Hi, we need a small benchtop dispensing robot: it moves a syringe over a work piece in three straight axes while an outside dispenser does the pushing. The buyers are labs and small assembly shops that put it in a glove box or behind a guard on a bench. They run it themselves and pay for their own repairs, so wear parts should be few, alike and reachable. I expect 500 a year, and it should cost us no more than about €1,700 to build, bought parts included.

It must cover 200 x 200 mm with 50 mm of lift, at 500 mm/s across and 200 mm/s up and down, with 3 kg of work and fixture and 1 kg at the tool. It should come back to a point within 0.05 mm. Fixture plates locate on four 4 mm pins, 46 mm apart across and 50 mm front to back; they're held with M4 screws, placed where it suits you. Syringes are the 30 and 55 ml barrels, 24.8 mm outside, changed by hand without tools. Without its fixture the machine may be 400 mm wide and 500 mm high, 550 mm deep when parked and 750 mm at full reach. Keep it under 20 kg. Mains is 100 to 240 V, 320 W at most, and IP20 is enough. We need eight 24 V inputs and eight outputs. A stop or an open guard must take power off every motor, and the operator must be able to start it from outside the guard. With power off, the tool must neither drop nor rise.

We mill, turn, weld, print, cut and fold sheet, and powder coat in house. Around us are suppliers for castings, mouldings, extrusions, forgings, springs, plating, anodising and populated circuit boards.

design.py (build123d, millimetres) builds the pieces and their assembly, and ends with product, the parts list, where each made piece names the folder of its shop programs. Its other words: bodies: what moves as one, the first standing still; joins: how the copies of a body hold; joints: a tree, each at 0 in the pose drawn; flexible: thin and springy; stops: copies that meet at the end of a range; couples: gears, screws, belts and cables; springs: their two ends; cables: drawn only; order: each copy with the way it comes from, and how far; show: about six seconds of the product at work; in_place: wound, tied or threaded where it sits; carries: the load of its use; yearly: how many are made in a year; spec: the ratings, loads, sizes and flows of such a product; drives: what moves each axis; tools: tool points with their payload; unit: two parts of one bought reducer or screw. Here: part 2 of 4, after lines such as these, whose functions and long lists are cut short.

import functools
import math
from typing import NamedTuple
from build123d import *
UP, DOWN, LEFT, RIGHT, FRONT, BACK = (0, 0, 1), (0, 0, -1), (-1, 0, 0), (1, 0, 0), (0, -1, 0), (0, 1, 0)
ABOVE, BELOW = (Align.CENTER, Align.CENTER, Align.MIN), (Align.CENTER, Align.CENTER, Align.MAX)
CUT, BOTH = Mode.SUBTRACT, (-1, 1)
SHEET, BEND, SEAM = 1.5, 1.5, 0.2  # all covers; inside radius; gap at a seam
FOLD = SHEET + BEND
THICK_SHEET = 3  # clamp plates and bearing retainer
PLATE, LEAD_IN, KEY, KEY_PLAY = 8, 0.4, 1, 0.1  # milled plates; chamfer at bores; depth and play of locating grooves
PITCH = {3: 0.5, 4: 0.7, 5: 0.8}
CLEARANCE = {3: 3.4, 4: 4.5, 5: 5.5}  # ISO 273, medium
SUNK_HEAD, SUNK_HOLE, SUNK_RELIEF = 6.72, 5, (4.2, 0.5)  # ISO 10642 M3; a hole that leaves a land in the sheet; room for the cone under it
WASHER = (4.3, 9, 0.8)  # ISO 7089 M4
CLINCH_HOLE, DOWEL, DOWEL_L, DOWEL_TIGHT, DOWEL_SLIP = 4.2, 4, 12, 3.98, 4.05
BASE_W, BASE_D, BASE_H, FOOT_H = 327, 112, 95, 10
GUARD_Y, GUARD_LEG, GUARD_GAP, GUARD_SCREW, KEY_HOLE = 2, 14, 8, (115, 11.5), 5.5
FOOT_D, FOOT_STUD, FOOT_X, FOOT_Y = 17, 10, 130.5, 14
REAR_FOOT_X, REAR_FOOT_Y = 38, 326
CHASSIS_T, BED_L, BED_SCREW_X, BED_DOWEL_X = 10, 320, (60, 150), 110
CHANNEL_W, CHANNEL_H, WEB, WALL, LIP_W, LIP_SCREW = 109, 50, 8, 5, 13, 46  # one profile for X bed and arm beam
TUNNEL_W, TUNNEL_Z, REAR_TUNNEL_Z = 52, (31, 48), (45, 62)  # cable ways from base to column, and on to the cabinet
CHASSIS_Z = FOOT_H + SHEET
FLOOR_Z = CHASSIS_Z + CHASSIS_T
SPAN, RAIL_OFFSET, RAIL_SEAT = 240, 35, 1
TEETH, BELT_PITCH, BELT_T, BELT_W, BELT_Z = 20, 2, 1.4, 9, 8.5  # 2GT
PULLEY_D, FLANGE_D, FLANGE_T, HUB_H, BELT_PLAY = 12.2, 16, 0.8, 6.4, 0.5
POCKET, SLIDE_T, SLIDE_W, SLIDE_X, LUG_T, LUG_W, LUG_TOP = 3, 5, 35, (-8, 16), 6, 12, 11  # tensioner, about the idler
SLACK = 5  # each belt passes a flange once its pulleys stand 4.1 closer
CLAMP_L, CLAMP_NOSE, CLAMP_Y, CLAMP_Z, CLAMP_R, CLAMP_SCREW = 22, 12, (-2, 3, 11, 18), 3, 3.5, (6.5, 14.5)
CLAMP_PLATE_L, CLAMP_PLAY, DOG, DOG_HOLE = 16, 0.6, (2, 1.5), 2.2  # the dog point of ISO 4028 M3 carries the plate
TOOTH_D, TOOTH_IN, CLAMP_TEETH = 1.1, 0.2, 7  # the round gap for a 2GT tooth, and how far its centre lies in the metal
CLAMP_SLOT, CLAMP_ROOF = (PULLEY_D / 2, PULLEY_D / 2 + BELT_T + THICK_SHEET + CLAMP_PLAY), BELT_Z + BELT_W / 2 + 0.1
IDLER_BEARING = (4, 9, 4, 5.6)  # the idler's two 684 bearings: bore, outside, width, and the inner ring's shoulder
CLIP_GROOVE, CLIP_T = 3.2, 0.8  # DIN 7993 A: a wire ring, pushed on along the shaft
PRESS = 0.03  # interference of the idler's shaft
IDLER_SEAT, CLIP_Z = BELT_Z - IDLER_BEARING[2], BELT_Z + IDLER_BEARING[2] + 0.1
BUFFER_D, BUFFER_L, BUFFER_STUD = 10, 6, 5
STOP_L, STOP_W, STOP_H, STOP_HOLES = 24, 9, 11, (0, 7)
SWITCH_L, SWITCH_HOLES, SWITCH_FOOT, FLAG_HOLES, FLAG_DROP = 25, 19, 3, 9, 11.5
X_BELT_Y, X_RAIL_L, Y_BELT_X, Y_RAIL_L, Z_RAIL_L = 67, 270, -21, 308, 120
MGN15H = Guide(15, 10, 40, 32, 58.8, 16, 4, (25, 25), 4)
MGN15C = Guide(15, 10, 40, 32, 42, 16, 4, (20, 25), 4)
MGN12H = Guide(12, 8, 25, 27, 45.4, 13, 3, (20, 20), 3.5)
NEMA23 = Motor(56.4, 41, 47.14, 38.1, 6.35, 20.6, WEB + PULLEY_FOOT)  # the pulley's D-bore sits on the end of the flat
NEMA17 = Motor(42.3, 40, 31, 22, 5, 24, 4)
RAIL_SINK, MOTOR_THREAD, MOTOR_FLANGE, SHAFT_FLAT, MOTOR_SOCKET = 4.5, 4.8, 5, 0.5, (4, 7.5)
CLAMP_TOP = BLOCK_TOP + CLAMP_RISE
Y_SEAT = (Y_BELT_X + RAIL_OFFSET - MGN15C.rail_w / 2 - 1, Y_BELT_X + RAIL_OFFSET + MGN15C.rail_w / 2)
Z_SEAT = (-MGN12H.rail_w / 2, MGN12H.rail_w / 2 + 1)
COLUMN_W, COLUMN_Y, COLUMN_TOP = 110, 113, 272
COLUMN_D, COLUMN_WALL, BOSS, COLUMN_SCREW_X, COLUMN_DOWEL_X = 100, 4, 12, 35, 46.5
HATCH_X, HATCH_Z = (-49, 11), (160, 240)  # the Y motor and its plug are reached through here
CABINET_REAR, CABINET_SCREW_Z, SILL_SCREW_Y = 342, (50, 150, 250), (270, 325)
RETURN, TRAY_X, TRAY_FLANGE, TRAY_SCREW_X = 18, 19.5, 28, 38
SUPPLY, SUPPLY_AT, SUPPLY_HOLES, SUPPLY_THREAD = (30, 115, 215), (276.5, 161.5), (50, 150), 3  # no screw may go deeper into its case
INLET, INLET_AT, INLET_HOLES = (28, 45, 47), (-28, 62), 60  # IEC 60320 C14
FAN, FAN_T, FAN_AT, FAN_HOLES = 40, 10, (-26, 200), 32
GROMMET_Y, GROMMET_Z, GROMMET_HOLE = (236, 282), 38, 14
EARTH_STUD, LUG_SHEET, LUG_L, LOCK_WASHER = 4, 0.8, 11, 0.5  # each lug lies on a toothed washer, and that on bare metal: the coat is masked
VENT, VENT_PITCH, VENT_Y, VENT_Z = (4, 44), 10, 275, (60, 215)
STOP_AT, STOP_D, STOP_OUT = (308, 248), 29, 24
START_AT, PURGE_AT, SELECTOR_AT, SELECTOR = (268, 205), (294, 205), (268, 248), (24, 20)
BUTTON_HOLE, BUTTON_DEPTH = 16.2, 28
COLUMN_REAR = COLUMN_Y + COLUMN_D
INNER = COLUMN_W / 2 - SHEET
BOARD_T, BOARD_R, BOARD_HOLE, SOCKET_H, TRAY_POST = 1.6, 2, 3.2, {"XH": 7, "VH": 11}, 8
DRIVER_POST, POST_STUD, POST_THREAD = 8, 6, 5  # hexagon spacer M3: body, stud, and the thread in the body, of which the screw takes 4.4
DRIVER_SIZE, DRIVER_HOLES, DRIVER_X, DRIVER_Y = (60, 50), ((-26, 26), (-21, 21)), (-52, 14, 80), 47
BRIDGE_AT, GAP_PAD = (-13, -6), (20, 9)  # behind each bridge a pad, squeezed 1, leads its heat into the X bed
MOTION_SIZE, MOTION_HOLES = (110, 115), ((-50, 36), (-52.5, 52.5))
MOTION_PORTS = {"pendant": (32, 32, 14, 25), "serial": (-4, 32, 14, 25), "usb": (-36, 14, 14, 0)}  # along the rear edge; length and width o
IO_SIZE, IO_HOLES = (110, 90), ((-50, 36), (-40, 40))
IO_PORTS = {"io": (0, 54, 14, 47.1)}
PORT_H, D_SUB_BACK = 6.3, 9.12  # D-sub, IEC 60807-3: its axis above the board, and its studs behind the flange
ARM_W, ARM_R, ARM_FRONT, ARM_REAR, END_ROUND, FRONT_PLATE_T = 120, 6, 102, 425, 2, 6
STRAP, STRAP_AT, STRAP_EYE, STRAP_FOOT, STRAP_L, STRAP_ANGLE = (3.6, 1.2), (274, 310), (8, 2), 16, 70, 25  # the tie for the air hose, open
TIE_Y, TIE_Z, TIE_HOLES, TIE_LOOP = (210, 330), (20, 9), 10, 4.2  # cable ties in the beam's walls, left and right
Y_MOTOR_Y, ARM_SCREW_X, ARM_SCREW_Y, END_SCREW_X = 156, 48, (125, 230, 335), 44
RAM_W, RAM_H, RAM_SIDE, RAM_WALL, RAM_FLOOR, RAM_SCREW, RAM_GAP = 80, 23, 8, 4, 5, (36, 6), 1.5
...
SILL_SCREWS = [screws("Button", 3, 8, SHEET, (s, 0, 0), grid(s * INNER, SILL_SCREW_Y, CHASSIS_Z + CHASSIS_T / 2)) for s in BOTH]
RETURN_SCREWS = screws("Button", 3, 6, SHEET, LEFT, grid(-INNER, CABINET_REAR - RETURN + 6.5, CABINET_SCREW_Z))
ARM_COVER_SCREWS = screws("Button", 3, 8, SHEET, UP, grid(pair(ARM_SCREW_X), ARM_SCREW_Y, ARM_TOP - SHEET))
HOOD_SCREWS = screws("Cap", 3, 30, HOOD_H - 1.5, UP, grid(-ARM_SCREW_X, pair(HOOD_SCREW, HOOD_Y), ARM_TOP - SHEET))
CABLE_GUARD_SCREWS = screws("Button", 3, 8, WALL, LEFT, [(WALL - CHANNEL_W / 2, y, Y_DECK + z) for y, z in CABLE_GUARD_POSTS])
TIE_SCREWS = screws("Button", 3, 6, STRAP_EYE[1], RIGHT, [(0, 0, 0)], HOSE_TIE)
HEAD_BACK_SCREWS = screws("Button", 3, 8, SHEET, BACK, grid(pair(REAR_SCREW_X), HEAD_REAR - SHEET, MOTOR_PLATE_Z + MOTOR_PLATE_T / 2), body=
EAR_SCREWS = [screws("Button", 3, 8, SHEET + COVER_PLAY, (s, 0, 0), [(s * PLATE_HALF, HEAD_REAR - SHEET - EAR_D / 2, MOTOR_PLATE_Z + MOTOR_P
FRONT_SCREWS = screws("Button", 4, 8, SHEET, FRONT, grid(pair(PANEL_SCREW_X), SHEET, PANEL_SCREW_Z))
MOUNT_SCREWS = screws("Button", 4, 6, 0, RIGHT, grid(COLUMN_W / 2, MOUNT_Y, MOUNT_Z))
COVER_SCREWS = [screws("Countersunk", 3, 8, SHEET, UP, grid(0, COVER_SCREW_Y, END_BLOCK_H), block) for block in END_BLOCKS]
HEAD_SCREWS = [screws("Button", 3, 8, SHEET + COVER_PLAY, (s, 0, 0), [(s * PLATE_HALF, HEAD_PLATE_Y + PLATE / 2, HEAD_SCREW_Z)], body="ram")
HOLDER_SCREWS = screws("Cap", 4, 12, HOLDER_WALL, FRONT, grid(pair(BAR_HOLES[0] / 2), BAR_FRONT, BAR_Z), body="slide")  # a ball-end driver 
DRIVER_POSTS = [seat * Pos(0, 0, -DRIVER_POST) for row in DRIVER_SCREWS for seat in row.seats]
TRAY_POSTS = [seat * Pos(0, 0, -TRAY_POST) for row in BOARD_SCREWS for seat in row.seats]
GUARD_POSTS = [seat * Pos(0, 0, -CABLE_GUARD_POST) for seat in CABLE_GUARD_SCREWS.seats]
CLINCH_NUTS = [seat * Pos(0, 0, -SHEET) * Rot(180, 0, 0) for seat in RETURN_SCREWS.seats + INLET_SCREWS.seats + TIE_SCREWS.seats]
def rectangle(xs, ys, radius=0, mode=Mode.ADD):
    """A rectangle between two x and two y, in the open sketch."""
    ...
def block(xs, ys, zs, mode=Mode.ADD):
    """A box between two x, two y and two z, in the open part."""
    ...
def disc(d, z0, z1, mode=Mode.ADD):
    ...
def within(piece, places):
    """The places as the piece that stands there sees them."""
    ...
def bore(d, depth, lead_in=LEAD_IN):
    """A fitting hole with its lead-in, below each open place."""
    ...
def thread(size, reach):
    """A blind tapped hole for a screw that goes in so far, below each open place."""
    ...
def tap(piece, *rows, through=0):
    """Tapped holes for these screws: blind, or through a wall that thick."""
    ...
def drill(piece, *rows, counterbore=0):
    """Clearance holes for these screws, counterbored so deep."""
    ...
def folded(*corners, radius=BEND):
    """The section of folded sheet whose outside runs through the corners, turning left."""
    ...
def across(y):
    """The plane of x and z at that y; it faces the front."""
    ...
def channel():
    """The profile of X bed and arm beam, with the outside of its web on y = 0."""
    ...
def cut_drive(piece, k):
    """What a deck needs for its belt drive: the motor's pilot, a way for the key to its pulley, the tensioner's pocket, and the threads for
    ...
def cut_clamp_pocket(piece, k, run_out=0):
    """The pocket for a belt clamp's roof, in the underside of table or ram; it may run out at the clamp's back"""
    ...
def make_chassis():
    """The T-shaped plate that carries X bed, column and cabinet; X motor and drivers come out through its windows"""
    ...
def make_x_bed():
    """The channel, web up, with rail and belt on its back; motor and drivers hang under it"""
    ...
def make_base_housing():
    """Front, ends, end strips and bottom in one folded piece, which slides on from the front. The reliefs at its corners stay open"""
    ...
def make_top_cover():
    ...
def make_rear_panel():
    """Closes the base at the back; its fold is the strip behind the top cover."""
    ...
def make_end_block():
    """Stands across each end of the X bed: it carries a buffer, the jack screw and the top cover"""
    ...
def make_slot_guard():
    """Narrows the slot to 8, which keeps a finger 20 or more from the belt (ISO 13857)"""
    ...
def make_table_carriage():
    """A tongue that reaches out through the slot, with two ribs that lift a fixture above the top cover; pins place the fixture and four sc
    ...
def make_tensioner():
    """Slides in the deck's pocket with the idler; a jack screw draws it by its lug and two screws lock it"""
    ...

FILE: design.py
def idler_shaft_profile():
    """Radius and height, from the pressed end up."""
    r, collar, foot, clip = IDLER_BEARING[0] / 2, IDLER_BEARING[3] / 2, SLIDE_T - POCKET, CLIP_Z
    tight, start, end = r + PRESS / 2, 0.2 - POCKET, clip + 1.7
    return [(tight - 0.3, start), (tight, start + 0.5), (tight, foot), (collar, foot), (collar, IDLER_SEAT), (r, IDLER_SEAT), (r, clip), (CLIP_GROOVE / 2, clip),
            (CLIP_GROOVE / 2, clip + CLIP_T + 0.05), (r, clip + CLIP_T + 0.05), (r, end - 0.3), (r - 0.3, end)]


def make_idler_shaft():
    profile = idler_shaft_profile()
    with BuildPart() as part:
        with BuildSketch(Plane.XZ):
            Polygon((0, profile[0][1]), *profile, (0, profile[-1][1]), align=None)
        revolve(axis=Axis.Z)
    return part.part


def make_belt_clamp():
    """Straddles one run of the belt; a set screw and the clamp plate keep the belt's teeth in its own. Its nose is 5 from a pulley's flange when the buffer touches.
    The screw takes 0.4 N m (670 N). Roof and jaw alone, with nothing on top, stay elastic at the 0.9 N m that its key gives"""
    side = [(length / 2, y) for length, y in zip((CLAMP_NOSE, CLAMP_NOSE, CLAMP_L, CLAMP_L), CLAMP_Y)]
    with BuildPart() as part:
        with BuildSketch(Plane.XY.offset(CLAMP_Z)) as plan:
            Polygon(*side, *((-x, y) for x, y in side[::-1]), align=None)
            fillet(plan.vertices().group_by(Axis.Y)[-1], CLAMP_R)
            fillet(plan.vertices().group_by(Axis.Y)[1], 2 * CLAMP_R)
        extrude(amount=CLAMP_TOP - CLAMP_Z)
        chamfer(part.faces().sort_by(Axis.Z)[-1].edges(), LEAD_IN)
        block(pair(CLAMP_L / 2), CLAMP_SLOT, (CLAMP_Z, CLAMP_ROOF), CUT)
        with Locations((0, CLAMP_SLOT[0] - TOOTH_IN)), GridLocations(BELT_PITCH, 0, CLAMP_TEETH, 1):
            disc(TOOTH_D, CLAMP_Z, CLAMP_ROOF, CUT)
        tap(CLAMPS[0], CLAMP_SCREWS[0], through=CLAMP_TOP - CLAMP_Z)
        with within(CLAMPS[0], BELT_SCREWS[0].seats):
            disc(BELT_SCREWS[0].size, 0, CLAMP_Y[-1], CUT)
    return part.part


def make_clamp_plate():
    """Slides in behind the belt, hangs on the set screw's point, and spreads its force over all seven teeth"""
    with BuildPart() as part:
        with BuildSketch():
            RectangleRounded(CLAMP_PLATE_L, BELT_W, 1)
            Circle(DOG_HOLE / 2, mode=CUT)
        extrude(amount=THICK_SHEET)
    return part.part


def make_stop_block():
    """Carries a buffer, or meets one"""
    with BuildPart() as part:
        Box(STOP_L, STOP_W, STOP_H, align=ABOVE)
        drill(STOPS[0], STOP_SCREWS[0], counterbore=STOP_H - STOP_SCREWS[0].grip)
        with within(STOPS[0], [BUFFERS[2]]):
            thread(3, BUFFER_STUD)
    return part.part


def make_flag():
    """Breaks the home switch's beam"""
    with BuildPart() as part:
        with BuildSketch() as outline:
            Rectangle(FLAG_HOLES + 9, 8)
            rectangle(pair(4), (-FLAG_DROP, 0))
            fillet(outline.vertices(), 1)
        extrude(amount=SHEET)
        drill(FLAGS[0], FLAG_SCREWS[0])
    return part.part


# Column and cabinet
def column_profile():
    """A hollow section with four screw bosses; its rear corners step in for the cabinet's sides"""
    inside, boss = COLUMN_W / 2 - COLUMN_WALL, COLUMN_SCREW_X - BOSS / 2
    with BuildSketch(mode=Mode.PRIVATE) as room:
        rectangle(pair(inside), (COLUMN_WALL, COLUMN_D - BOSS))
        rectangle(pair(boss), (COLUMN_WALL, COLUMN_D - COLUMN_WALL))
        for s in BOTH:
            rectangle(pair(BOSS / 2, s * COLUMN_SCREW_X), (0, BOSS), mode=CUT)
        fillet(room.vertices(), 2)
    with BuildSketch(mode=Mode.PRIVATE) as section:
        rectangle(pair(COLUMN_W / 2), (0, COLUMN_D - BOSS - SEAM))
        rectangle(pair(INNER), (BOSS, COLUMN_D))
        fillet(section.vertices().group_by(Axis.Y)[0], 2)
        fillet(section.vertices().group_by(Axis.Y)[-1], 1)
        add(room.sketch, mode=CUT)
    return section.sketch


def make_column():
    with BuildPart() as part:
        with BuildSketch():
            add(column_profile())
        extrude(amount=COLUMN_TOP - FLOOR_Z)
        for y, xs, zs, depth in ((COLUMN_WALL, pair(TUNNEL_W / 2), TUNNEL_Z, COLUMN_WALL), (COLUMN_D, pair(TUNNEL_W / 2), REAR_TUNNEL_Z, COLUMN_WALL), (COLUMN_D, HATCH_X, HATCH_Z, BOSS)):
            with BuildSketch(across(y)):
                rectangle(xs, [z - FLOOR_Z for z in zs], 6)  # cable ways and hatch
            extrude(amount=depth, mode=CUT)
        tap(COLUMN, COLUMN_SCREWS, BEAM_SCREWS, TRAY_BACK_SCREWS, *SIDE_SCREWS)
        tap(COLUMN, MOUNT_SCREWS, through=COLUMN_WALL)
        with within(COLUMN, [seat * Rot(180, 0, 0) for seat in FOOT_DOWELS]):
            bore(DOWEL_SLIP, DOWEL_L / 2 + 1)
        with within(COLUMN, TOP_DOWELS):
            bore(DOWEL_TIGHT, DOWEL_L / 2 + 2)
    return part.part


def vents(y0, z0, banks):
    """Rows of slots in a side of the cabinet, in a sketch whose origin is at y0 and z0."""
    with Locations(*((VENT_Y - y0, z - z0) for z in banks)), GridLocations(VENT_PITCH, 0, 8, 1):
        SlotOverall(VENT[1], VENT[0], rotation=90)


def make_cabinet():
    """Rear wall and right side of the cabinet, with a return for the control panel and a sill for the rear feet"""
    top, half, front = COLUMN_TOP - SEAM - FOOT_H, COLUMN_W / 2, COLUMN_REAR - BOSS - CABINET_REAR
    with BuildPart() as part:
        with BuildSketch(Plane.XY.offset(FLOOR_Z + 0.5 - FOOT_H)):
            add(folded((half, front), (half, 0), (-INNER, 0), (-INNER, -RETURN)))
        extrude(amount=top - FLOOR_Z - 0.5 + FOOT_H)
        with BuildSketch(Plane.XY.offset(FOLD + SEAM)):
            add(folded((half, front), (half, 0), (FOLD + SEAM - INNER, 0)))
        extrude(amount=CHASSIS_T)
        block((INNER, half), (front, -FOLD - SEAM), (SHEET, CHASSIS_T))
        with BuildSketch(Plane.YZ.offset(FOLD + SEAM - INNER)):
            add(folded((REAR_FOOT_Y - FOOT_D - CABINET_REAR, 0), (0, 0), (0, CHASSIS_T)))
        extrude(amount=INNER + half - 2 * (FOLD + SEAM))
        with BuildSketch(across(0)):
            with Locations((INLET_AT[0], INLET_AT[1] - FOOT_H)):
                RectangleRounded(INLET[0] + 0.6, INLET[2] + 0.6, 2)
            for k in range(-2, 3):
                with Locations((FAN_AT[0] + 6.5 * k, FAN_AT[1] - FOOT_H)):
                    SlotOverall(38 - 3.5 * k * k, 4.5, rotation=90)
            for board, ports in ((MOTION_BOARD, MOTION_PORTS), (IO_BOARD, IO_PORTS)):
                for along, length, width, _ in ports.values():
                    at = (board * Pos(0, along, BOARD_T + PORT_H)).position
                    rectangle(pair(width / 2, at.X), pair(length / 2, at.Z - FOOT_H), 1)
        extrude(amount=SHEET, mode=CUT)
        with BuildSketch(Plane.YZ.offset(INNER)):
            vents(CABINET_REAR, FOOT_H, VENT_Z)
        extrude(amount=SHEET, mode=CUT)
        drill(CABINET, SIDE_SCREWS[1], SILL_SCREWS[1], FAN_SCREWS)
        with within(CABINET, CLINCH_NUTS[:-1]):
            disc(CLINCH_HOLE, -SHEET, 0, CUT)
        with within(CABINET, [CONTROL_SOCKET]):
            disc(BUTTON_HOLE, 0, SHEET, CUT)
        with within(CABINET, EARTHS[1:2]):
            disc(EARTH_STUD, 0, SHEET, CUT)
        with within(CABINET, FEET[2:]):
            disc(CLEARANCE[4], -SHEET, 0, CUT)
    return part.part


def make_control_panel():
    """The cabinet's left side, with stop, start and purge buttons and the program selector"""
    y0 = COLUMN_REAR - BOSS
    with BuildPart() as part:
        with BuildSketch(Plane.YZ):
            rectangle((0, CABINET_REAR - SHEET - y0), (0, COLUMN_TOP - SEAM - CHASSIS_Z), 1)
        extrude(amount=-SHEET)
        with BuildSketch(Plane.YZ):
            vents(y0, CHASSIS_Z, VENT_Z[:1])
            with Locations((SELECTOR_AT[0] - y0, SELECTOR_AT[1] - CHASSIS_Z)):
                Rectangle(SELECTOR[0] + SEAM, SELECTOR[1] + SEAM)
        extrude(amount=-SHEET, mode=CUT)
        with within(PANEL, [STOP_BUTTON, START_BUTTON, PURGE_BUTTON]):
            disc(BUTTON_HOLE, -SHEET, 0, CUT)
        with within(PANEL, EARTHS[2:]):
            disc(EARTH_STUD, 0, SHEET, CUT)
        drill(PANEL, SIDE_SCREWS[0], SILL_SCREWS[0], RETURN_SCREWS)
    return part.part


def make_tray():
    """Stands in the cabinet with the supply on its right and the boards on its left"""
    depth, height = CABINET_REAR - FOLD - 1 - COLUMN_REAR, COLUMN_TOP - 3 - FLOOR_Z
    with BuildPart() as part:
        with BuildSketch(Plane.XY.offset(FOLD + SHEET)):
            add(folded((0, depth), (0, 0), (TRAY_FLANGE, 0)))
        extrude(amount=height - FOLD - SHEET)
        with BuildSketch(across(FOLD + SHEET)):
            add(folded((0, height), (0, 0), (TRAY_FLANGE, 0)))
        extrude(amount=FOLD + SHEET - depth)
        drill(TRAY, TRAY_FOOT_SCREWS, TRAY_BACK_SCREWS, SUPPLY_SCREWS)
        for d, places in ((CLINCH_HOLE, TRAY_POSTS), (EARTH_STUD, EARTHS[:1]), (GROMMET_HOLE, GROMMETS)):
            with within(TRAY, places):
                disc(d, 0, SHEET, CUT)
    return part.part


def board(size, holes, ports):
    with BuildPart() as part:
        with BuildSketch():
            RectangleRounded(*size, BOARD_R)
            with Locations(*grid(*holes, 0)):
                Circle(BOARD_HOLE / 2, mode=CUT)
            for along, _, _, studs in ports.values():
                if studs:
                    with Locations(*grid(size[0] / 2 - D_SUB_BACK, pair(studs / 2, along), 0)):
                        Circle(BOARD_HOLE / 2, mode=CUT)
        extrude(amount=BOARD_T)
    return part.part


def make_driver_board():
    return board(DRIVER_SIZE, DRIVER_HOLES, {})


def make_motion_board():
    return board(MOTION_SIZE, MOTION_HOLES, MOTION_PORTS)


def make_io_board():
    return board(IO_SIZE, IO_HOLES, IO_PORTS)


# Arm
def make_arm_beam():
    """The channel, web down, with rail, belt and ram inside it"""
    length = BEAM_REAR - BEAM_FRONT
    with BuildPart() as part:
        with BuildSketch(Plane.XZ):
            with Locations((0, -WEB)):
                add(channel())
        extrude(amount=-length)
        block(Y_SEAT, (0, length), (-RAIL_SEAT, 0), CUT)
        with BuildSketch(Plane.XY.offset(CHANNEL_H - WEB)):  # notches in the lips for the flag and its switch, and for the head's cables
            for xs, ys in LIP_NOTCHES:
                rectangle(xs, [y - BEAM_FRONT for y in ys], NOTCH_R)
        extrude(amount=-WEB, mode=CUT)
        cut_drive(BEAM, 1)
        drill(BEAM, BEAM_SCREWS, counterbore=WEB - BEAM_SCREWS.grip)
        tap(BEAM, ARM_COVER_SCREWS, HOOD_SCREWS, through=WEB)
        tap(BEAM, *END_SCREWS)
        with within(BEAM, [seat * Rot(180, 0, 0) for seat in TOP_DOWELS]):
            bore(DOWEL_SLIP, DOWEL_L / 2)
        with BuildSketch():
            for xs, length in DUCTS:
                rectangle(xs, pair(length / 2, DUCT_Y - BEAM_FRONT), DUCT_R)
        extrude(amount=-WEB, mode=CUT)
        drill(BEAM, CABLE_GUARD_SCREWS)
        with within(BEAM, BELT_SCREWS[1].seats):
            disc(KEY_HOLE, 0, CHANNEL_W / 2, CUT)  # the key reaches the belt clamp through here
        with within(BEAM, [tie * facing(RIGHT, (0, 0, z)) for tie in TIES for z in pair(TIE_HOLES / 2)]):
            disc(CLEARANCE[3], 0, WALL, CUT)
    return part.part


def make_cable_guard():
    """A wall between the head's leads and the ram, belt and clamp, from the duct to the hood.
    Its foot shuts the rest of the duct once the plugs have passed, and turns its round bend to the leads"""
    length, top = CABLE_GUARD_Y[1] - CABLE_GUARD_Y[0], CHANNEL_H - 2 * WEB - 0.5
    with BuildPart() as part:
        with BuildSketch(Plane.YZ) as wall:
            rectangle((0, length), (FOLD + SEAM, top))
            rectangle(pair(CABLE_GUARD_TONGUE[0] / 2, HOOD_Y - CABLE_GUARD_Y[0]), (top, top + CABLE_GUARD_TONGUE[1]))
            fillet([v for v in wall.vertices() if v.X > 1 or v.Y > top - 1], BEND)
        extrude(amount=SHEET)
        with BuildSketch(Plane.XZ):
            add(folded((0, top / 2), (0, 0), (CABLE_GUARD_FOOT[0], 0)))
        extrude(amount=-CABLE_GUARD_FOOT[1])
        with within(CABLE_GUARD, GUARD_POSTS):
            disc(CLINCH_HOLE, 0, SHEET, CUT)
        with within(CABLE_GUARD, BELT_SCREWS[1].seats):
            disc(KEY_HOLE, 0, CHANNEL_W / 2, CUT)
    return part.part


def arm_outline():
    with BuildSketch(mode=Mode.PRIVATE) as outline:
        rectangle(pair(ARM_W / 2), (0, ARM_TOP - COLUMN_TOP))
        fillet(outline.vertices().group_by(Axis.Y)[-1], ARM_R)
    return outline.sketch

def make_arm_front_plate():
    with BuildPart() as part:
        with BuildSketch(Plane.XZ):
            add(arm_outline())
        extrude(amount=-FRONT_PLATE_T)
        fillet(part.faces().sort_by(Axis.Y)[0].edges(), END_ROUND)
        with BuildSketch(Plane.XZ):  # the window for the ram and its rib
            rectangle(pair(RAM_W / 2 + RAM_GAP), pair(RAM_H / 2 + RAM_GAP, RAM_Z + RAM_H / 2 - COLUMN_TOP), 3.5)
            rectangle(pair(RAM_RIB[0] / 2 + 2 * RAM_GAP, sum(RIB_X) / 2), (RAM_Z - RAM_RIB[1] - RAM_GAP - COLUMN_TOP, RAM_Z + RAM_H - COLUMN_TOP), 3.5)
        extrude(amount=-FRONT_PLATE_T, mode=CUT)
        drill(FRONT_PLATE, END_SCREWS[0], counterbore=FRONT_PLATE_T - END_SCREWS[0].grip)
        with within(FRONT_PLATE, PULLEY_SCREWS[1].seats):
            disc(KEY_HOLE, 0, Y_MOTOR_Y - ARM_FRONT, CUT)  # the key reaches the pulley's set screw through here
    return part.part


def make_arm_rear_plate():
    """Closes the arm, and takes the rear buffer and the jack screw"""
    with BuildPart() as part:
        with BuildSketch(Plane.XZ):
            add(arm_outline())
        extrude(amount=-PLATE)
        fillet(part.faces().sort_by(Axis.Y)[-1].edges(), END_ROUND)
        drill(REAR_PLATE, END_SCREWS[1], JACK_SCREWS[1], counterbore=PLATE - END_SCREWS[1].grip)
        with within(REAR_PLATE, [BUFFERS[3]]):
            disc(3, -PLATE, 0, CUT)
    return part.part


def make_arm_cover():
    half, top = ARM_W / 2, ARM_TOP - COLUMN_TOP
    with BuildPart() as part:
        with BuildSketch(across(SEAM)):
            add(folded((half, 0), (half, top), (-half, top), (-half, 0), radius=ARM_R - SHEET))
        extrude(amount=BEAM_FRONT - BEAM_REAR + 2 * SEAM)
        with BuildSketch(Plane.XY.offset(top)):  # under the hood, and open to the rear, so that the cover comes off past the cables
            rectangle((-ARM_SCREW_X - 1, -ARM_SCREW_X + 26), pair(7, HOOD_Y - BEAM_FRONT), 4)
            rectangle((-ARM_SCREW_X + 16, -ARM_SCREW_X + 26), (HOOD_Y - BEAM_FRONT, BEAM_REAR - BEAM_FRONT))
        extrude(amount=-SHEET, mode=CUT)
        drill(ARM_COVER, ARM_COVER_SCREWS, HOOD_SCREWS)
        with within(ARM_COVER, CLINCH_NUTS[-1:]):
            disc(CLINCH_HOLE, -SHEET, 0, CUT)
    return part.part


def make_conduit_hood():
    """Carries the conduit's socket, and leads its cables down beside the ram"""
    with BuildPart() as part:
        with BuildSketch():
            rectangle(HOOD_X, (-HOOD_D[0], HOOD_D[1]), 4)
        extrude(amount=HOOD_H)
        with BuildSketch():
            rectangle((HOOD_X[0] + 4, HOOD_X[1] - 4), pair(HOOD_ROOM / 2), 6)
        extrude(amount=HOOD_H - HOOD_ROOF, mode=CUT)
        with within(HOOD, SOCKETS[1:]):
            disc(BUTTON_HOLE, 0, HOOD_ROOF, CUT)
        drill(HOOD, HOOD_SCREWS, counterbore=HOOD_H + SHEET - HOOD_SCREWS.grip)
    return part.part


def ram_profile(stock=0):
    """With stock, as it is extruded: the underside and the rib's shoulder are milled."""
    with BuildSketch(mode=Mode.PRIVATE) as section:
        rectangle(pair(RAM_W / 2), (-stock, RAM_H))
        fillet(section.vertices().group_by(Axis.Y)[-1], 1)
        rectangle((RIB_X[0], RIB_X[1] + stock), (-RAM_RIB[1], 0))
        rectangle(pair(RAM_W / 2 - RAM_SIDE), (RAM_FLOOR, RAM_H - RAM_WALL), 2, CUT)
    return section.sketch


def make_ram():
    """A hollow profile on the two Y blocks, which lie against its rib, with the head on its front end"""
    with BuildPart() as part:
        with BuildSketch(Plane.XZ):
            add(ram_profile())
        extrude(amount=RAM.position.Y - RAM_REAR)
        for zs in ((-RAM_RIB[1], (RAM_H - SPIGOT[0]) / 2), ((RAM_H + SPIGOT[0]) / 2, RAM_H)):
            block(pair(RAM_W / 2), (0, SPIGOT[1]), zs, CUT)
        chamfer(part.faces().sort_by(Axis.Y)[0].outer_wire().edges(), LEAD_IN)
        cut_clamp_pocket(RAM, 1, run_out=2 * CLAMP_R)
        drill(RAM, *RAM_SCREWS, CLAMP_SCREWS[1], counterbore=RAM_H)
        tap(RAM, HEAD_PLATE_SCREWS, STOP_SCREWS[0], FLAG_SCREWS[1])
    return part.part


# Head
def make_head_plate():
    """The back of the head: keyed to the ram, it carries the Z rail and the motor plate"""
    height = MOTOR_PLATE_Z + KEY - HEAD_BOTTOM
    with BuildPart() as part:
        block(pair(PLATE_HALF), (0, PLATE), (0, height))
        chamfer(part.faces().sort_by(Axis.Y)[0].edges(), PLATE_LEAD_IN)
        block(Z_SEAT, (0, RAIL_SEAT), (0, height), CUT)
        block(pair(PLATE_HALF), (PLATE - KEY, PLATE), RAM_GROOVE, CUT)
        drill(HEAD_PLATE, HEAD_PLATE_SCREWS)
        tap(HEAD_PLATE, Z_RAIL_SCREWS, SWITCH_SCREWS[2], STOP_SCREWS[1], through=PLATE)
        tap(HEAD_PLATE, MOTOR_PLATE_SCREWS, *HEAD_SCREWS)
    return part.part


def make_motor_plate():
    """Lies on the head plate with the screw's bearings in front and the Z motor, in slots, behind"""
    rear = HEAD_REAR - SHEET - SCREW_Y
    with BuildPart() as part:
        with BuildSketch() as plan:
            rectangle(pair(Z_SLIDE_W / 2), (BRACKET_FRONT, rear))
            rectangle(pair(PLATE_HALF), (rear - EAR_D, rear))
            chamfer([v for v in plan.vertices() if abs(v.X) > PLATE_HALF - 1 and v.Y < rear - 1], EAR_LEAD_IN)
            fillet([v for v in plan.vertices() if abs(v.X) < Z_SLIDE_W / 2 + 1], 7)
            with Locations((0, Z_SPAN + (Z_TAKE_UP - SLACK) / 2)):
                SlotCenterToCenter(SLACK + Z_TAKE_UP, NEMA17.pilot + 0.2, rotation=90, mode=CUT)
                with GridLocations(NEMA17.holes, NEMA17.holes, 2, 2):
                    SlotCenterToCenter(SLACK + Z_TAKE_UP, CLEARANCE[3], rotation=90, mode=CUT)
        extrude(amount=MOTOR_PLATE_T)
        block(pair(PLATE_HALF), HEAD_PLATE_GROOVE, (0, KEY), CUT)
        disc(SCREW_BEARING[4] + 0.2, 0, MOTOR_PLATE_T, CUT)
        with Locations((0, 0, MOTOR_PLATE_T)):
            bore(SCREW_BEARING[1], BEARING_SEAT)
        drill(MOTOR_PLATE, MOTOR_PLATE_SCREWS)
        tap(MOTOR_PLATE, RETAINER_SCREWS, ANCHOR_SCREWS, HEAD_BACK_SCREWS, *EAR_SCREWS)
        with within(MOTOR_PLATE, [BUFFERS[5]]):
            thread(3, BUFFER_STUD)
    return part.part


def make_bearing_retainer():
    """Lies on the upper outer ring, clear of the motor plate. Its screws take 0.5 N m each, and clamp both rings with 1,700 N against 210 N of thrust"""
    with BuildPart() as part:
        with BuildSketch():
            SlotOverall(*RETAINER)
            Circle(SCREW_BEARING[4] / 2 + 0.1, mode=CUT)
        extrude(amount=THICK_SHEET)
        drill(ON_BEARINGS, RETAINER_SCREWS)
    return part.part


def make_bearing_spacer():
    """Between the locknut and the upper inner ring"""
    with BuildPart() as part:
        disc(SCREW_BEARING[3], 0, SPACER_H)
        disc(SPACER_BORE, 0, SPACER_H, CUT)
    return part.part


def make_spring_anchor():
    """Stands on the motor plate with the spring's upper post"""
    with BuildPart() as part:
        Box(*ANCHOR, align=ABOVE)
        drill(SPRING_ANCHOR, ANCHOR_SCREWS, counterbore=ANCHOR[2] - ANCHOR_SCREWS.grip)
        tap(SPRING_ANCHOR, POST_SCREWS[1], through=ANCHOR[0])
    return part.part


def make_spring_post():
    with BuildPart() as part:
        disc(POST_D, 0, POST_L)
        disc(POST_D, *pair(POST_NECK[1] / 2, POST_GROOVE), CUT)
        disc(POST_NECK[0], 0, POST_L)
        disc(POST_BORE, 0, POST_L, CUT)
    return part.part


def make_z_spring():
    """Balances the slide: it pulls 7 N at home and 12 N at the bottom, and slide and tool weigh 4 to 14 N.
    The 8 N that are left at most don't overcome drag and detent (12 N), so without power the slide neither drops nor rises"""
    with BuildPart() as part:
        disc(SPRING_D, 0, SPRING_L)  # over the inside of its hooks
        disc(SPRING_D - 2 * SPRING_WIRE, 0, SPRING_L, CUT)
    return part.part


def make_z_slide():
    """Rides on the Z block and leaves the head at the bottom"""
    with BuildPart() as part:
        Box(Z_SLIDE_W, PLATE, Z_SLIDE_TOP - Z_SLIDE.position.Z, align=ABOVE)
        block(pair(Z_SLIDE_W / 2), (-PLATE / 2, KEY - PLATE / 2), BRACKET_GROOVE, CUT)
        drill(Z_SLIDE, Z_SLIDE_SCREWS, counterbore=PLATE - Z_SLIDE_SCREWS.grip)
        tap(Z_SLIDE, BRACKET_SCREWS, STOP_SCREWS[2], through=PLATE)
        tap(Z_SLIDE, BAR_SCREWS, FLAG_SCREWS[2], POST_SCREWS[0])
    return part.part


def make_nut_bracket():
    """Joins the ball nut to the Z slide; the nut's flange lies under it, where a driver reaches its screws"""
    with BuildPart() as part:
        with BuildSketch():
            rectangle(pair(Z_SLIDE_W / 2 + 1), (BRACKET_FRONT, BRACKET_REAR))
        extrude(amount=BRACKET_T)
        with within(BRACKET, [BALL_NUT]):
            bore(NUT[0] + NUT_FLOAT, BRACKET_T)
        tap(BRACKET, NUT_SCREWS, through=BRACKET_T)
        drill(BRACKET, BRACKET_SCREWS, counterbore=BRACKET_REAR - BRACKET_FRONT - BRACKET_SCREWS.grip)
    return part.part


def make_tool_bar():
    with BuildPart() as part:
        with BuildSketch() as plan:
            rectangle(pair(BAR_W / 2), (0, BAR_REAR - BAR_FRONT))
            chamfer(plan.vertices().group_by(Axis.Y)[0], BAR_CHAMFER)
        extrude(amount=-PLATE)
        block(pair(BAR_W / 2), SLIDE_GROOVE, (-KEY, 0), CUT)
        drill(BAR, BAR_SCREWS, counterbore=PLATE - KEY - BAR_SCREWS.grip)
        with Locations(*(facing(FRONT, (s * apart / 2, 0, -PLATE / 2)) for apart in BAR_HOLES for s in BOTH)):
            thread(4, 8)
    return part.part


def make_syringe_holder():
    """A slit collar on a neck; the window in the neck holds the heads of its screws."""
    with BuildPart() as part:
        with BuildSketch(Plane.YZ):
            rectangle((-HOLDER_L, 0), (-PLATE, 0))
            rectangle((-HOLDER_L, -HOLDER_NECK), (-HOLDER_H, 0))
            rectangle((-HOLDER_WALL, LEDGE[0]), (-PLATE - LEDGE[1], -PLATE))
        extrude(amount=HOLDER_W / 2, both=True)
        with BuildSketch() as window:
            rectangle(pair(HOLDER_WINDOW[0] / 2), (-HOLDER_WALL - HOLDER_WINDOW[1], -HOLDER_WALL))
            fillet(window.vertices().group_by(Axis.Y)[0], 10)
            fillet(window.vertices().group_by(Axis.Y)[-1], 3.5)  # leaves a flat under the screws' heads
        extrude(amount=-PLATE, mode=CUT)
        with Locations(BARREL_AT):
            bore(BARREL_D, HOLDER_H)
        with BuildSketch():
            with Locations((HINGE + HINGE_R - HOLDER_W / 2, BARREL_AT[1])):
                SlotCenterToCenter(HINGE_L, 2 * HINGE_R, rotation=90)
        extrude(amount=-HOLDER_H, mode=CUT)
        block((BARREL_AT[0], HOLDER_W / 2), pair(SLIT / 2, BARREL_AT[1]), (-HOLDER_H, 0), CUT)
        drill(BAR, HOLDER_SCREWS)
        with BuildSketch(across(-HOLDER_L)):
            with Locations((KNOB_AT[0] - JAW_SWING / 2, KNOB_AT[1])):
                SlotCenterToCenter(JAW_SWING, CLEARANCE[4])
        extrude(amount=BARREL_OUT - HOLDER_L, mode=CUT)
        with within(BAR, [KNOB]):
            thread(4, KNOB_STUD + SLIT)
    return part.part


def make_head_cover():
    """Front and sides of the head, folded round."""
    half, depth, height = HEAD_W / 2, HEAD_REAR - HEAD_FRONT, HEAD_TOP - HEAD_BOTTOM
    with BuildPart() as part:
        with BuildSketch():
            add(folded((-half, depth), (-half, 0), (half, 0), (half, depth), radius=HEAD_R - SHEET))
        extrude(amount=height)
        with BuildSketch(Plane.YZ) as step:  # the upper part overhangs the arm
            rectangle((HEAD_STEP_Y - HEAD_FRONT, depth), (0, HEAD_STEP_Z - HEAD_BOTTOM))
            fillet(step.vertices().group_by(Axis.X)[0].sort_by(Axis.Y)[-1], 2)
        extrude(amount=half, both=True, mode=CUT)
        with BuildSketch(Plane.XZ):
            rectangle(pair(HEAD_NOTCH[0] / 2), pair(HEAD_NOTCH[1]), 1.5)
        extrude(amount=-SHEET, mode=CUT)
        drill(HEAD, *HEAD_SCREWS, *EAR_SCREWS)
    return part.part


def make_head_lid():
    """Welded into the head cover and ground flush."""
    with BuildPart() as part:
        with BuildSketch() as plan:
            rectangle(pair(HEAD_INNER), (SHEET, HEAD_REAR - HEAD_FRONT))
            fillet(plan.vertices().group_by(Axis.Y)[0], HEAD_R - SHEET)
        extrude(amount=SHEET)
    return part.part


def make_head_floor():
    """Welded into the head cover. Its slot is open to the rear, so that the cover slides on past the slide; the spring has a bay beside it"""
    front, back = (y - HEAD_FRONT for y in SPRING_BAY[1])
    rear = HEAD_PLATE_Y - 0.5 - HEAD_FRONT
    with BuildPart() as part:
        with BuildSketch() as plan:
            rectangle(pair(HEAD_INNER), (SHEET, rear))
            fillet(plan.vertices().group_by(Axis.Y)[0], HEAD_R - SHEET)
            rectangle(HEAD_SLOT, (front, rear), mode=CUT)
            rectangle((HEAD_SLOT[0], SPRING_BAY[0]), (front, back), mode=CUT)
        extrude(amount=SHEET)
    return part.part


def make_head_back():
    """Floor and rear wall of the overhang; it keeps the conduit's socket when the cover is off"""
    with BuildPart() as part:
        with BuildSketch(Plane.YZ):
            add(folded((HEAD_STEP_Y + 2 * SEAM - HEAD_REAR, 0), (0, 0), (0, HEAD_TOP - SHEET - SEAM - HEAD_STEP_Z)))
        extrude(amount=HEAD_INNER - SEAM, both=True)
        drill(HEAD_BACK, HEAD_BACK_SCREWS)
        with within(HEAD_BACK, SOCKETS[:1]):
            disc(BUTTON_HOLE, 0, SHEET, CUT)
    return part.part


# Bought pieces
def hexagon(across_flats, z0, z1, mode=Mode.ADD):
    with BuildSketch(Plane.XY.offset(z0), mode=Mode.PRIVATE) as section:
        RegularPolygon(across_flats / 2, 6, major_radius=False)
    extrude(section.sketch, z1 - z0, mode=mode)


@functools.cache
def make_cap_screw(size, length):
    head, key = {3: (5.5, 2.5), 4: (7, 3), 5: (8.5, 4)}[size]
    with BuildPart() as part:
        disc(head, 0, size)
        disc(size, -length, 0)
        hexagon(key, 0.45 * size, size, CUT)
    return part.part


@functools.cache
def make_button_screw(size, length):
    head, key = 1.9 * size, {3: 2, 4: 2.5}[size]
    with BuildPart() as part:
        with BuildSketch(Plane.XZ):
            with BuildLine():
                rim = Polyline((0.4 * size, 0.55 * size), (0, 0.55 * size), (0, -length), (size / 2, -length), (size / 2, 0), (head / 2, 0), (head / 2, 0.08 * size))
                RadiusArc(rim @ 0, rim @ 1, 1.2 * size)
            make_face()
        revolve(axis=Axis.Z)
        hexagon(key, 0.2 * size, size, CUT)
    return part.part


@functools.cache
def make_sunk_screw(size, length):
    with BuildPart() as part:
        Cone(size / 2, SUNK_HEAD / 2, (SUNK_HEAD - size) / 2, align=BELOW)
        disc(size, -length, 0)
        hexagon(2, -size / 2, 0, CUT)
    return part.part


@functools.cache
def make_set_screw(size, length, dog=None):
    with BuildPart() as part:
        disc(size, -length, 0)
        hexagon(size / 2, -size / 2, 0, CUT)
        if dog:
            disc(size, -length, dog[1] - length, CUT)
            disc(dog[0], -length, dog[1] - length)
    return part.part


@functools.cache
def make_nut(size, across_flats, height):
    with BuildPart() as part:
        hexagon(across_flats, 0, height)
        disc(size, 0, height, CUT)
    return part.part


def make_lock_nut():
    with BuildPart() as part:
        hexagon(5.5, 0, 2.4)
        disc(5.2, 0, 4)
        disc(3, 0, 4, CUT)
    return part.part


@functools.cache
def make_ring(inside, outside, height):
    """A ring of a bearing, or a washer."""
    with BuildPart() as part:
        disc(outside, 0, height)
        disc(inside, 0, height, CUT)
    return part.part


@functools.cache
def make_dowel():
    with BuildPart() as part:
        disc(DOWEL, 0, DOWEL_L)
        chamfer(part.edges().filter_by(GeomType.CIRCLE), 0.4)
    return part.part


def make_clip():
    with BuildPart() as part:
        with BuildSketch(Plane.XZ):
            with Locations(((CLIP_GROOVE + CLIP_T) / 2, CLIP_T / 2)):
                Circle(CLIP_T / 2)
        revolve(axis=Axis.Z, revolution_arc=330)
    return part.part


def make_clinch_nut():
    with BuildPart() as part:
        disc(6.3, 0, 1.5)
        disc(CLINCH_HOLE, -0.9, 0)
        disc(3, -0.9, 1.5, CUT)
    return part.part


def make_earth_stud():
    with BuildPart() as part:
        disc(EARTH_STUD, 0, 12)
    return part.part


def make_ring_lug():
    with BuildPart() as part:
        disc(8, 0, LUG_SHEET)
        block((-LUG_L, 0), pair(2), (0, LUG_SHEET))
        block((-LUG_L, -5), pair(2), (0, 4))
        disc(4.3, 0, LUG_SHEET, CUT)
    return part.part


def make_hex_post():
    with BuildPart() as part:
        hexagon(5.5, 0, DRIVER_POST)
        disc(3, -POST_STUD, 0)
        disc(3, DRIVER_POST - POST_THREAD, DRIVER_POST, CUT)
        disc(3 - PITCH[3], DRIVER_POST - POST_THREAD - 2 * PITCH[3], DRIVER_POST, CUT)
    return part.part


def make_rail(guide, length):
    with BuildPart() as part:
        with BuildSketch(Plane.YZ):
            rectangle(pair(guide.rail_w / 2), (0, guide.rail_h))
            with Locations(*grid(pair(guide.rail_w / 2), guide.rail_h - 2.5, 0)):
                Circle(1.2, mode=CUT)
        extrude(amount=length / 2, both=True)
        with Locations(*rail_holes(guide, length)):
            disc(3.5, 0, guide.rail_h, CUT)
            disc(6, guide.rail_h - RAIL_SINK, guide.rail_h, CUT)
    return part.part


@functools.cache
def make_block(guide):
    with BuildPart() as part:
        with BuildSketch(Plane.YZ):
            rectangle(pair(guide.block_w / 2), (guide.under, guide.height), 0.5)
            rectangle(pair(guide.rail_w / 2 + 0.3), (0, guide.rail_h + 0.2), mode=CUT)
            with Locations(*grid(pair(guide.rail_w / 2), guide.rail_h - 2.5, 0)):
                Circle(1.18)
        extrude(amount=guide.block_l / 2, both=True)
        with Locations(*block_holes(guide)):
            disc(3, -guide.thread, 0, CUT)
    return part.part


@functools.cache
def make_stator(motor):
    """The motor's case; its face is on z = 0 and its socket looks along x."""
    half, hole = motor.frame / 2, motor.holes / 2
    with BuildPart() as part:
        with BuildSketch() as face:
            Rectangle(motor.frame, motor.frame)
            fillet(face.vertices(), 4)
        extrude(amount=-motor.length)
        disc(motor.pilot, 0, 1.6)
        block((half, half + MOTOR_SOCKET[0]), pair(8), pair(3.5, MOTOR_SOCKET[1] - motor.length))
        with Locations(*grid(pair(hole), pair(hole), 0)):
            disc(5, -MOTOR_FLANGE, 0, CUT) if motor is NEMA23 else disc(3, -MOTOR_THREAD, 0, CUT)
        if motor is NEMA23:
            with BuildSketch(Plane.XY.offset(-MOTOR_FLANGE)):
                with Locations(*grid(pair(half), pair(half), 0)):
                    RectangleRounded(19, 19, 4)
            extrude(amount=-motor.length, mode=CUT)
        disc(motor.frame / 2 + 0.4, 7.5 - motor.length, -7.5, CUT)
        disc(motor.shaft + 0.05, 2 - motor.length, 2, CUT)
    return part.part


@functools.cache
def make_rotor(motor):
    with BuildPart() as part:
        disc(motor.shaft, 2.05 - motor.length, motor.shaft_l)
        disc(motor.frame / 2, 8 - motor.length, -8)
        block((motor.shaft / 2 - SHAFT_FLAT, motor.shaft), pair(motor.shaft), (motor.flat_from, motor.shaft_l), CUT)
    return part.part


def toothed_wheel(width, hub=0):
    """2GT, 20 teeth, between flanges; the middle of the belt is on z = 0 and the hub below it."""
    face = width / 2 + BELT_PLAY
    with BuildPart(mode=Mode.PRIVATE) as part:
        with BuildSketch():
            Circle(PULLEY_D / 2)
            with PolarLocations(PULLEY_D / 2 - TOOTH_IN, TEETH):
                Circle(TOOTH_D / 2, mode=CUT)
        extrude(amount=face, both=True)
        disc(FLANGE_D, face, face + FLANGE_T)
        disc(FLANGE_D, -face - FLANGE_T - hub, -face)
    return part.part


@functools.cache
def make_pulley(width, shaft, flat=0):
    with BuildPart() as part:
        add(toothed_wheel(width, HUB_H))
        with BuildSketch():
            Circle(shaft / 2)
            rectangle((shaft / 2 - flat, shaft), pair(shaft), mode=CUT)
        extrude(amount=width + HUB_H, both=True, mode=CUT)
        with Locations(facing(RIGHT, (0, 0, -width / 2 - BELT_PLAY - FLANGE_T - HUB_H / 2))):
            disc(3, 0, FLANGE_D, CUT)
    return part.part


def make_idler_wheel():
    """A toothed idler, with the outer rings of its two bearings."""
    with BuildPart() as part:
        add(toothed_wheel(BELT_W))
        disc(IDLER_BEARING[3] + 0.05, -BELT_W, BELT_W, CUT)
        for s in BOTH:
            disc(IDLER_BEARING[1], s * IDLER_BEARING[2], s * BELT_W, CUT)
    return part.part


@functools.cache
def make_belt(span, width):
    with BuildPart() as part:
        with BuildSketch():
            SlotCenterToCenter(span, PULLEY_D + 2 * BELT_T)
            SlotCenterToCenter(span, PULLEY_D, mode=CUT)
        extrude(amount=width / 2, both=True)
    return part.part


def make_ball_screw():
    """Its end is machined for two 686 bearings, an M6 x 0.75 locknut and the pulley; the ball track isn't drawn"""
    shoulder, end = MOTOR_PLATE_T - BEARING_SEAT, Z_BELT_Z + Z_BELT_W / 2 + BELT_PLAY + FLANGE_T + HUB_H - MOTOR_PLATE_Z
    with BuildPart() as part:
        disc(SCREW_D, SCREW_TIP - MOTOR_PLATE_Z, shoulder)
        disc(SCREW_BEARING[0], shoulder, PULLEY_SEAT)
        disc(NEMA17.shaft, shoulder, end)
        block((NEMA17.shaft / 2 - SHAFT_FLAT, SCREW_D), pair(SCREW_D), (end - HUB_H - 1, end), CUT)
    return part.part


def make_ball_nut():
    with BuildPart() as part:
        with BuildSketch():
            Circle(NUT_FLANGE[0] / 2)
            Rectangle(*NUT_FLANGE[:2], mode=Mode.INTERSECT)
        extrude(amount=NUT_FLANGE[2])
        disc(NUT[0], NUT_FLANGE[2] - NUT[1], 0)
        disc(SCREW_D + 0.1, -NUT[1], NUT[1], CUT)
        drill(BALL_NUT, NUT_SCREWS)
    return part.part


def make_home_switch():
    """A slotted optical switch; its lead leaves at -x."""
    with BuildPart() as part:
        Box(SWITCH_L, 7, SWITCH_FOOT, align=ABOVE)
        Box(7, 13.5, 11, align=ABOVE)
        block(pair(3.5), pair(2.5), (SWITCH_FOOT, 11), CUT)
        drill(SWITCHES[0], SWITCH_SCREWS[0])
    return part.part


def make_buffer():
    with BuildPart() as part:
        disc(BUFFER_D, 0, BUFFER_L)
        fillet(part.edges().sort_by(Axis.Z)[-1], 1)
        disc(3, -BUFFER_STUD, 0)
    return part.part


def make_foot():
    with BuildPart() as part:
        Cone(FOOT_D / 2, FOOT_D / 2 - 1, FOOT_H, align=ABOVE)
        fillet(part.edges().sort_by(Axis.Z)[-1], 1)
        disc(4, -FOOT_STUD, 0)
    return part.part


def make_knob():
    """A six-lobed knob on an M4 stud."""
    with BuildPart() as part:
        with BuildSketch(Plane.XY.offset(KNOB_H - 9)) as star:
            Circle(KNOB_D / 2)
            with PolarLocations(KNOB_D / 2 + 1.5, 6, start_angle=20):
                Circle(3.8, mode=CUT)
            fillet(star.vertices(), 1.6)
        extrude(amount=9)
        fillet(part.faces().sort_by(Axis.Z)[-1].edges(), 1.2)
        disc(10, 0, KNOB_H - 9)
        disc(4, -KNOB_STUD, 0)
    return part.part


def make_panel_socket():
    """Goes through its wall from inside, with its leads on it."""
    with BuildPart() as part:
        disc(SOCKET_D + 3, -2, 0)
        disc(SOCKET_D - 2, -SOCKET_TAIL, 0)
        disc(SOCKET_D, 0, SOCKET_OUT)
        disc(SOCKET_D - 3, SOCKET_OUT - PLUG_GRIP, SOCKET_OUT, CUT)
    return part.part


def make_conduit_plug():
    """A keyed plug with a coupling ring; its sleeve grips the conduit."""
    with BuildPart() as part:
        disc(SOCKET_D + 3, -PLUG_GRIP, PLUG_L - 8)
        with Locations((0, 0, PLUG_L - 8)):
            Cone(SOCKET_D / 2 + 1.5, CONDUIT / 2 + 2, 8, align=ABOVE)
        disc(SOCKET_D, -PLUG_GRIP, 0, CUT)
        disc(SOCKET_D - 3.2, 0.5 - PLUG_GRIP, 0)
    return part.part


def make_gap_pad():
    with BuildPart() as part:
        Box(GAP_PAD[0], *GAP_PAD, align=BELOW)
    return part.part


def make_grommet():
    with BuildPart() as part:
        disc(GROMMET_HOLE + 4, -2, SHEET + 2)
        disc(GROMMET_HOLE + 4, 0, SHEET, CUT)
        disc(GROMMET_HOLE, 0, SHEET)
        disc(GROMMET_HOLE - 4, -2, SHEET + 2, CUT)
    return part.part


def make_hose_tie():
    """A nylon tie with a screw eye, for the syringe's air hose."""
    with BuildPart() as part:
        with BuildSketch():
            rectangle((0, STRAP[1]), (-STRAP_FOOT, -STRAP_EYE[0] / 2))
            with Locations(Location((0, -STRAP_FOOT), STRAP_ANGLE)):
                Rectangle(STRAP[1], STRAP_L, align=(Align.MIN, Align.MAX))
            with Locations((STRAP[1] / 2, -STRAP_FOOT)):
                Circle(STRAP[1] / 2)
        extrude(amount=STRAP[0] / 2, both=True)
        block((0, 3.5), (-9, -3.2), pair(3))
        with Locations(facing(RIGHT, (0, 0, 0))):
            disc(STRAP_EYE[0], 0, STRAP_EYE[1])
        drill(HOSE_TIE, TIE_SCREWS)
    return part.part


def make_cable_tie():
    """Through two holes in a wall, which lies from x = 0 on; its lock is outside."""
    with BuildPart() as part:
        with BuildSketch(Plane.XZ):
            rectangle((-TIE_LOOP - 1, WALL + 1), pair(TIE_LOOP + 1), 1)
            rectangle((-TIE_LOOP, WALL), pair(TIE_LOOP), mode=CUT)
        extrude(amount=1.25, both=True)
        block((WALL, WALL + 3), pair(2.2), pair(2))
    return part.part


def make_stop_button():
    """A latching mushroom button for a 16 mm hole."""
    with BuildPart() as part:
        with BuildSketch(Plane.XZ):
            with BuildLine():
                stem = Polyline((0, STOP_OUT), (0, -BUTTON_DEPTH), (7.5, -BUTTON_DEPTH), (7.5, -10), (8, -10), (8, 0), (11, 0), (11, 4), (7.5, 6), (7.5, 12), (STOP_D / 2, 14), (STOP_D / 2, STOP_OUT - 5))
                TangentArc(stem @ 0, stem @ 1, tangent=(1, 0))
            make_face()
        revolve(axis=Axis.Z)
    return part.part


def make_push_button():
    with BuildPart() as part:
        disc(19, 0, 4)
        disc(14, 4, 7)
        disc(16, -10, 0)
        disc(15, -BUTTON_DEPTH, 0)
    return part.part

def make_selector():
    """Two decimal thumbwheels in a snap-in frame."""
    with BuildPart() as part:
        Box(SELECTOR[0] + 4, SELECTOR[1] + 4, 2.5, align=ABOVE)
        Box(*SELECTOR, BUTTON_DEPTH, align=BELOW)
        with Locations(*grid(pair(5), pair(7), 2.5)):
            Box(7, 3.5, 2.5, align=ABOVE)
        with Locations(*grid(pair(5), 0, 2.5)):
            Box(5, 6, 1, align=BELOW, mode=CUT)
        with BuildSketch(Plane.XZ):
            Polygon((SELECTOR[0] / 2, -SHEET), (SELECTOR[0] / 2, -6), (SELECTOR[0] / 2 + 0.6, -SHEET), align=None)
            mirror(about=Plane.YZ)
        extrude(amount=4, both=True)
        with Locations(*grid(pair(SELECTOR[0] / 2 - 1.5), 0, 0)):
            Box(1, SELECTOR[1], 14, align=BELOW, mode=CUT)
    return part.part


def make_power_supply():
    with BuildPart() as part:
        block((0, SUPPLY[0]), pair(SUPPLY[1] / 2), pair(SUPPLY[2] / 2))
        with Locations(facing(RIGHT, (SUPPLY[0], 0, VENT_Z[1] - SUPPLY_AT[1]))):
            disc(58, -1.5, 0, CUT)
        with within(POWER_SUPPLY, SUPPLY_SCREWS.seats):
            disc(4, -SUPPLY_THREAD - 0.5, 0, CUT)
    return part.part


def make_inlet():
    """A C14 inlet with filter, fuse and switch."""
    with BuildPart() as part:
        with BuildSketch():
            RectangleRounded(INLET[0] + 4, INLET_HOLES + 10, 4)
        extrude(amount=INLET_SCREWS.grip)
        with BuildSketch():
            RectangleRounded(INLET[0], INLET[2], 2)
        extrude(amount=-INLET[1])
        with BuildSketch(Plane.XY.offset(INLET_SCREWS.grip)) as mouth:
            rectangle(pair(12.2), (6, 22.5))
            chamfer(mouth.vertices().group_by(Axis.Y)[0], 4)
            with Locations((-7, 16), (7, 16), (0, 12)):
                Rectangle(2, 4, mode=CUT)
        extrude(amount=-15, mode=CUT)
        block(pair(11), (-4, 4), (0, INLET_SCREWS.grip + 1))
        block(pair(9.5), (-20, -7), (0, INLET_SCREWS.grip + 3))
        drill(MAINS_INLET, INLET_SCREWS)
    return part.part


def make_fan():
    with BuildPart() as part:
        with BuildSketch():
            RectangleRounded(FAN, FAN, 3)
            Circle(FAN / 2 - 1, mode=CUT)
            Circle(FAN / 4)
            with PolarLocations(FAN / 4 + 4.5, 7):
                Rectangle(11, 2.5, rotation=20)
            with GridLocations(FAN_HOLES, FAN_HOLES, 2, 2):
                Circle(CLEARANCE[3] / 2, mode=CUT)
        extrude(amount=FAN_T)
    return part.part


def heads(piece):
    """Where all screws of that kind and size stand."""
    return [seat * Pos(0, 0, row.grip) for row in FASTENERS if row.piece == piece for seat in row.seats]


if __name__ == "__main__":
    tensioner, idler_shaft, idler_wheel, belt_clamp, clamp_plate, clip = make_tensioner(), make_idler_shaft(), make_idler_wheel(), make_belt_clamp(), make_clamp_plate(), make_clip()
    end_block, stop_block, flag, home_switch, buffer, foot, spring_post = make_end_block(), make_stop_block(), make_flag(), make_home_switch(), make_buffer(), make_foot(), make_spring_post()
    driver_board, hex_post, clinch_nut, grommet, push_button = make_driver_board(), make_hex_post(), make_clinch_nut(), make_grommet(), make_push_button()
    screw_bearings = [ON_BEARINGS * Pos(0, 0, -depth) for depth in (BEARING_SEAT + NIP, SCREW_BEARING[2])]
    behind = Pos(0, 0, -SHEET) * Rot(180, 0, 0)
    assembly = Compound(children=[
        CHASSIS * make_chassis(),  # Chassis-1
        X_DRIVE * make_x_bed(),  # X bed-1
        BASE * make_base_housing(),  # Base housing-1
        TOP_COVER * make_top_cover(),  # Top cover-1
        REAR_PANEL * make_rear_panel(),  # Rear panel-1
        *[place * end_block for place in END_BLOCKS],  # End block
        *[place * foot for place in FEET],  # Foot
        GUARD * make_slot_guard(),  # Slot guard-1
        X_RAIL * make_rail(MGN15H, X_RAIL_L),  # X rail-1
        X_BLOCK * make_block(MGN15H),  # X block-1
        TABLE * make_table_carriage(),  # Table carriage-1
        *[place * make_stator(NEMA23) for place in STATORS],  # Stator 57
        *[place * make_rotor(NEMA23) for place in ROTORS],  # Rotor 57
        *[place * make_pulley(BELT_W, NEMA23.shaft, SHAFT_FLAT) for place in PULLEYS],  # Drive pulley
        *[place * Pos(0, 0, BELT_Z) * make_belt(SPAN, BELT_W) for place in DRIVES],  # Drive belt
        *[place * tensioner for place in IDLERS],  # Tensioner
        *[place * idler_shaft for place in IDLERS],  # Idler shaft
        *[place * Pos(0, 0, BELT_Z) * idler_wheel for place in IDLERS],  # Idler wheel
        *[place * Pos(0, 0, IDLER_SEAT) * make_ring(IDLER_BEARING[0], IDLER_BEARING[3], 2 * IDLER_BEARING[2]) for place in IDLERS],  # Idler inner ring
        *[place * Pos(0, 0, CLIP_Z) * clip for place in IDLERS],  # Idler clip
        *[place * belt_clamp for place in CLAMPS],  # Belt clamp
        *[place * facing(BACK, (0, PULLEY_D / 2 + BELT_T, BELT_Z)) * clamp_plate for place in CLAMPS],  # Clamp plate
        *[place * stop_block for place in STOPS],  # Stop block
        *[place * buffer for place in BUFFERS],  # Buffer
        *[place * home_switch for place in SWITCHES],  # Home switch
        *[place * flag for place in FLAGS],  # Flag
        COLUMN * make_column(),  # Column-1
        CABINET * make_cabinet(),  # Cabinet-1
        PANEL * make_control_panel(),  # Control panel-1
        TRAY * make_tray(),  # Tray-1
        *[place * driver_board for place in DRIVERS],  # Driver board
        *[place * Pos(*BRIDGE_AT) * make_gap_pad() for place in DRIVERS],  # Gap pad
        MOTION_BOARD * make_motion_board(),  # Motion board-1
        IO_BOARD * make_io_board(),  # IO board-1
        POWER_SUPPLY * make_power_supply(),  # Power supply-1
        *[seat * Pos(0, 0, SHEET) * make_ring(*WASHER) for seat in SUPPLY_SCREWS.seats],  # Washer
        MAINS_INLET * make_inlet(),  # Mains inlet-1
        CABINET_FAN * make_fan(),  # Fan-1
        CONTROL_SOCKET * make_panel_socket(),  # Control socket-1
        STOP_BUTTON * make_stop_button(),  # Stop button-1
        START_BUTTON * push_button,  # Start button-1
        PURGE_BUTTON * push_button,  # Purge button-1
        SELECTOR_SWITCH * make_selector(),  # Program selector-1
        *[place * behind * make_nut(16, 19, 3) for place in (STOP_BUTTON, START_BUTTON, PURGE_BUTTON)],  # Button nut
        *[place * grommet for place in GROMMETS],  # Grommet
        *[place * make_earth_stud() for place in EARTHS],  # Earth stud
        *[place * make_ring(4.3, 8, LOCK_WASHER) for place in LUGS],  # Toothed washer
        *[place * Pos(0, 0, LOCK_WASHER) * make_ring_lug() for place in LUGS],  # Earth lug
        *[place * Pos(0, 0, SHEET + LOCK_WASHER + LUG_SHEET) * make_nut(4, 7, 3.2) for place in EARTHS],  # Earth nut
        *[place * hex_post for place in DRIVER_POSTS],  # Hex post
        *[place * make_ring(3, CLINCH_HOLE, TRAY_POST) for place in TRAY_POSTS],  # Standoff
        *[place * make_ring(3, CLINCH_HOLE, CABLE_GUARD_POST) for place in GUARD_POSTS],  # Standoff
        *[place * clinch_nut for place in CLINCH_NUTS],  # Clinch nut
        *[seat * Pos(0, 0, -FAN_T) * Rot(180, 0, 0) * make_lock_nut() for seat in FAN_SCREWS.seats],  # Fan nut
        BEAM * make_arm_beam(),  # Arm beam-1
        FRONT_PLATE * make_arm_front_plate(),  # Arm front plate-1
        REAR_PLATE * make_arm_rear_plate(),  # Arm rear plate-1
        ARM_COVER * make_arm_cover(),  # Arm cover-1
        HOSE_TIE * make_hose_tie(),  # Hose tie-1
        *[place * make_cable_tie() for place in TIES],  # Cable tie
        CABLE_GUARD * make_cable_guard(),  # Cable guard-1
        HOOD * make_conduit_hood(),  # Conduit hood-1
        *[place * make_panel_socket() for place in SOCKETS],  # Conduit socket
        *[place * Pos(0, 0, wall) * make_nut(SOCKET_D, 19, SOCKET_NUT) for place, wall in zip([*SOCKETS, CONTROL_SOCKET], (SHEET, HOOD_ROOF, SHEET))],  # Socket nut
        *[place * make_conduit_plug() for place in PLUGS],  # Conduit plug
        Y_RAIL * make_rail(MGN15C, Y_RAIL_L),  # Y rail-1
        *[place * make_block(MGN15C) for place in Y_BLOCK],  # Y block
        RAM * make_ram(),  # Ram-1
        HEAD_PLATE * make_head_plate(),  # Head plate-1
        MOTOR_PLATE * make_motor_plate(),  # Motor plate-1
        HEAD * make_head_cover(),  # Head cover-1
        HEAD_LID * make_head_lid(),  # Head lid-1
        HEAD_FLOOR * make_head_floor(),  # Head floor-1
        HEAD_BACK * make_head_back(),  # Head back-1
        Z_RAIL * make_rail(MGN12H, Z_RAIL_L),  # Z rail-1
        Z_BLOCK * make_block(MGN12H),  # Z block-1
        Z_MOTOR * make_stator(NEMA17),  # Stator 42-1
        Z_MOTOR * make_rotor(NEMA17),  # Rotor 42-1
        *[place * make_pulley(Z_BELT_W, NEMA17.shaft) for place in Z_PULLEYS],  # Z pulley
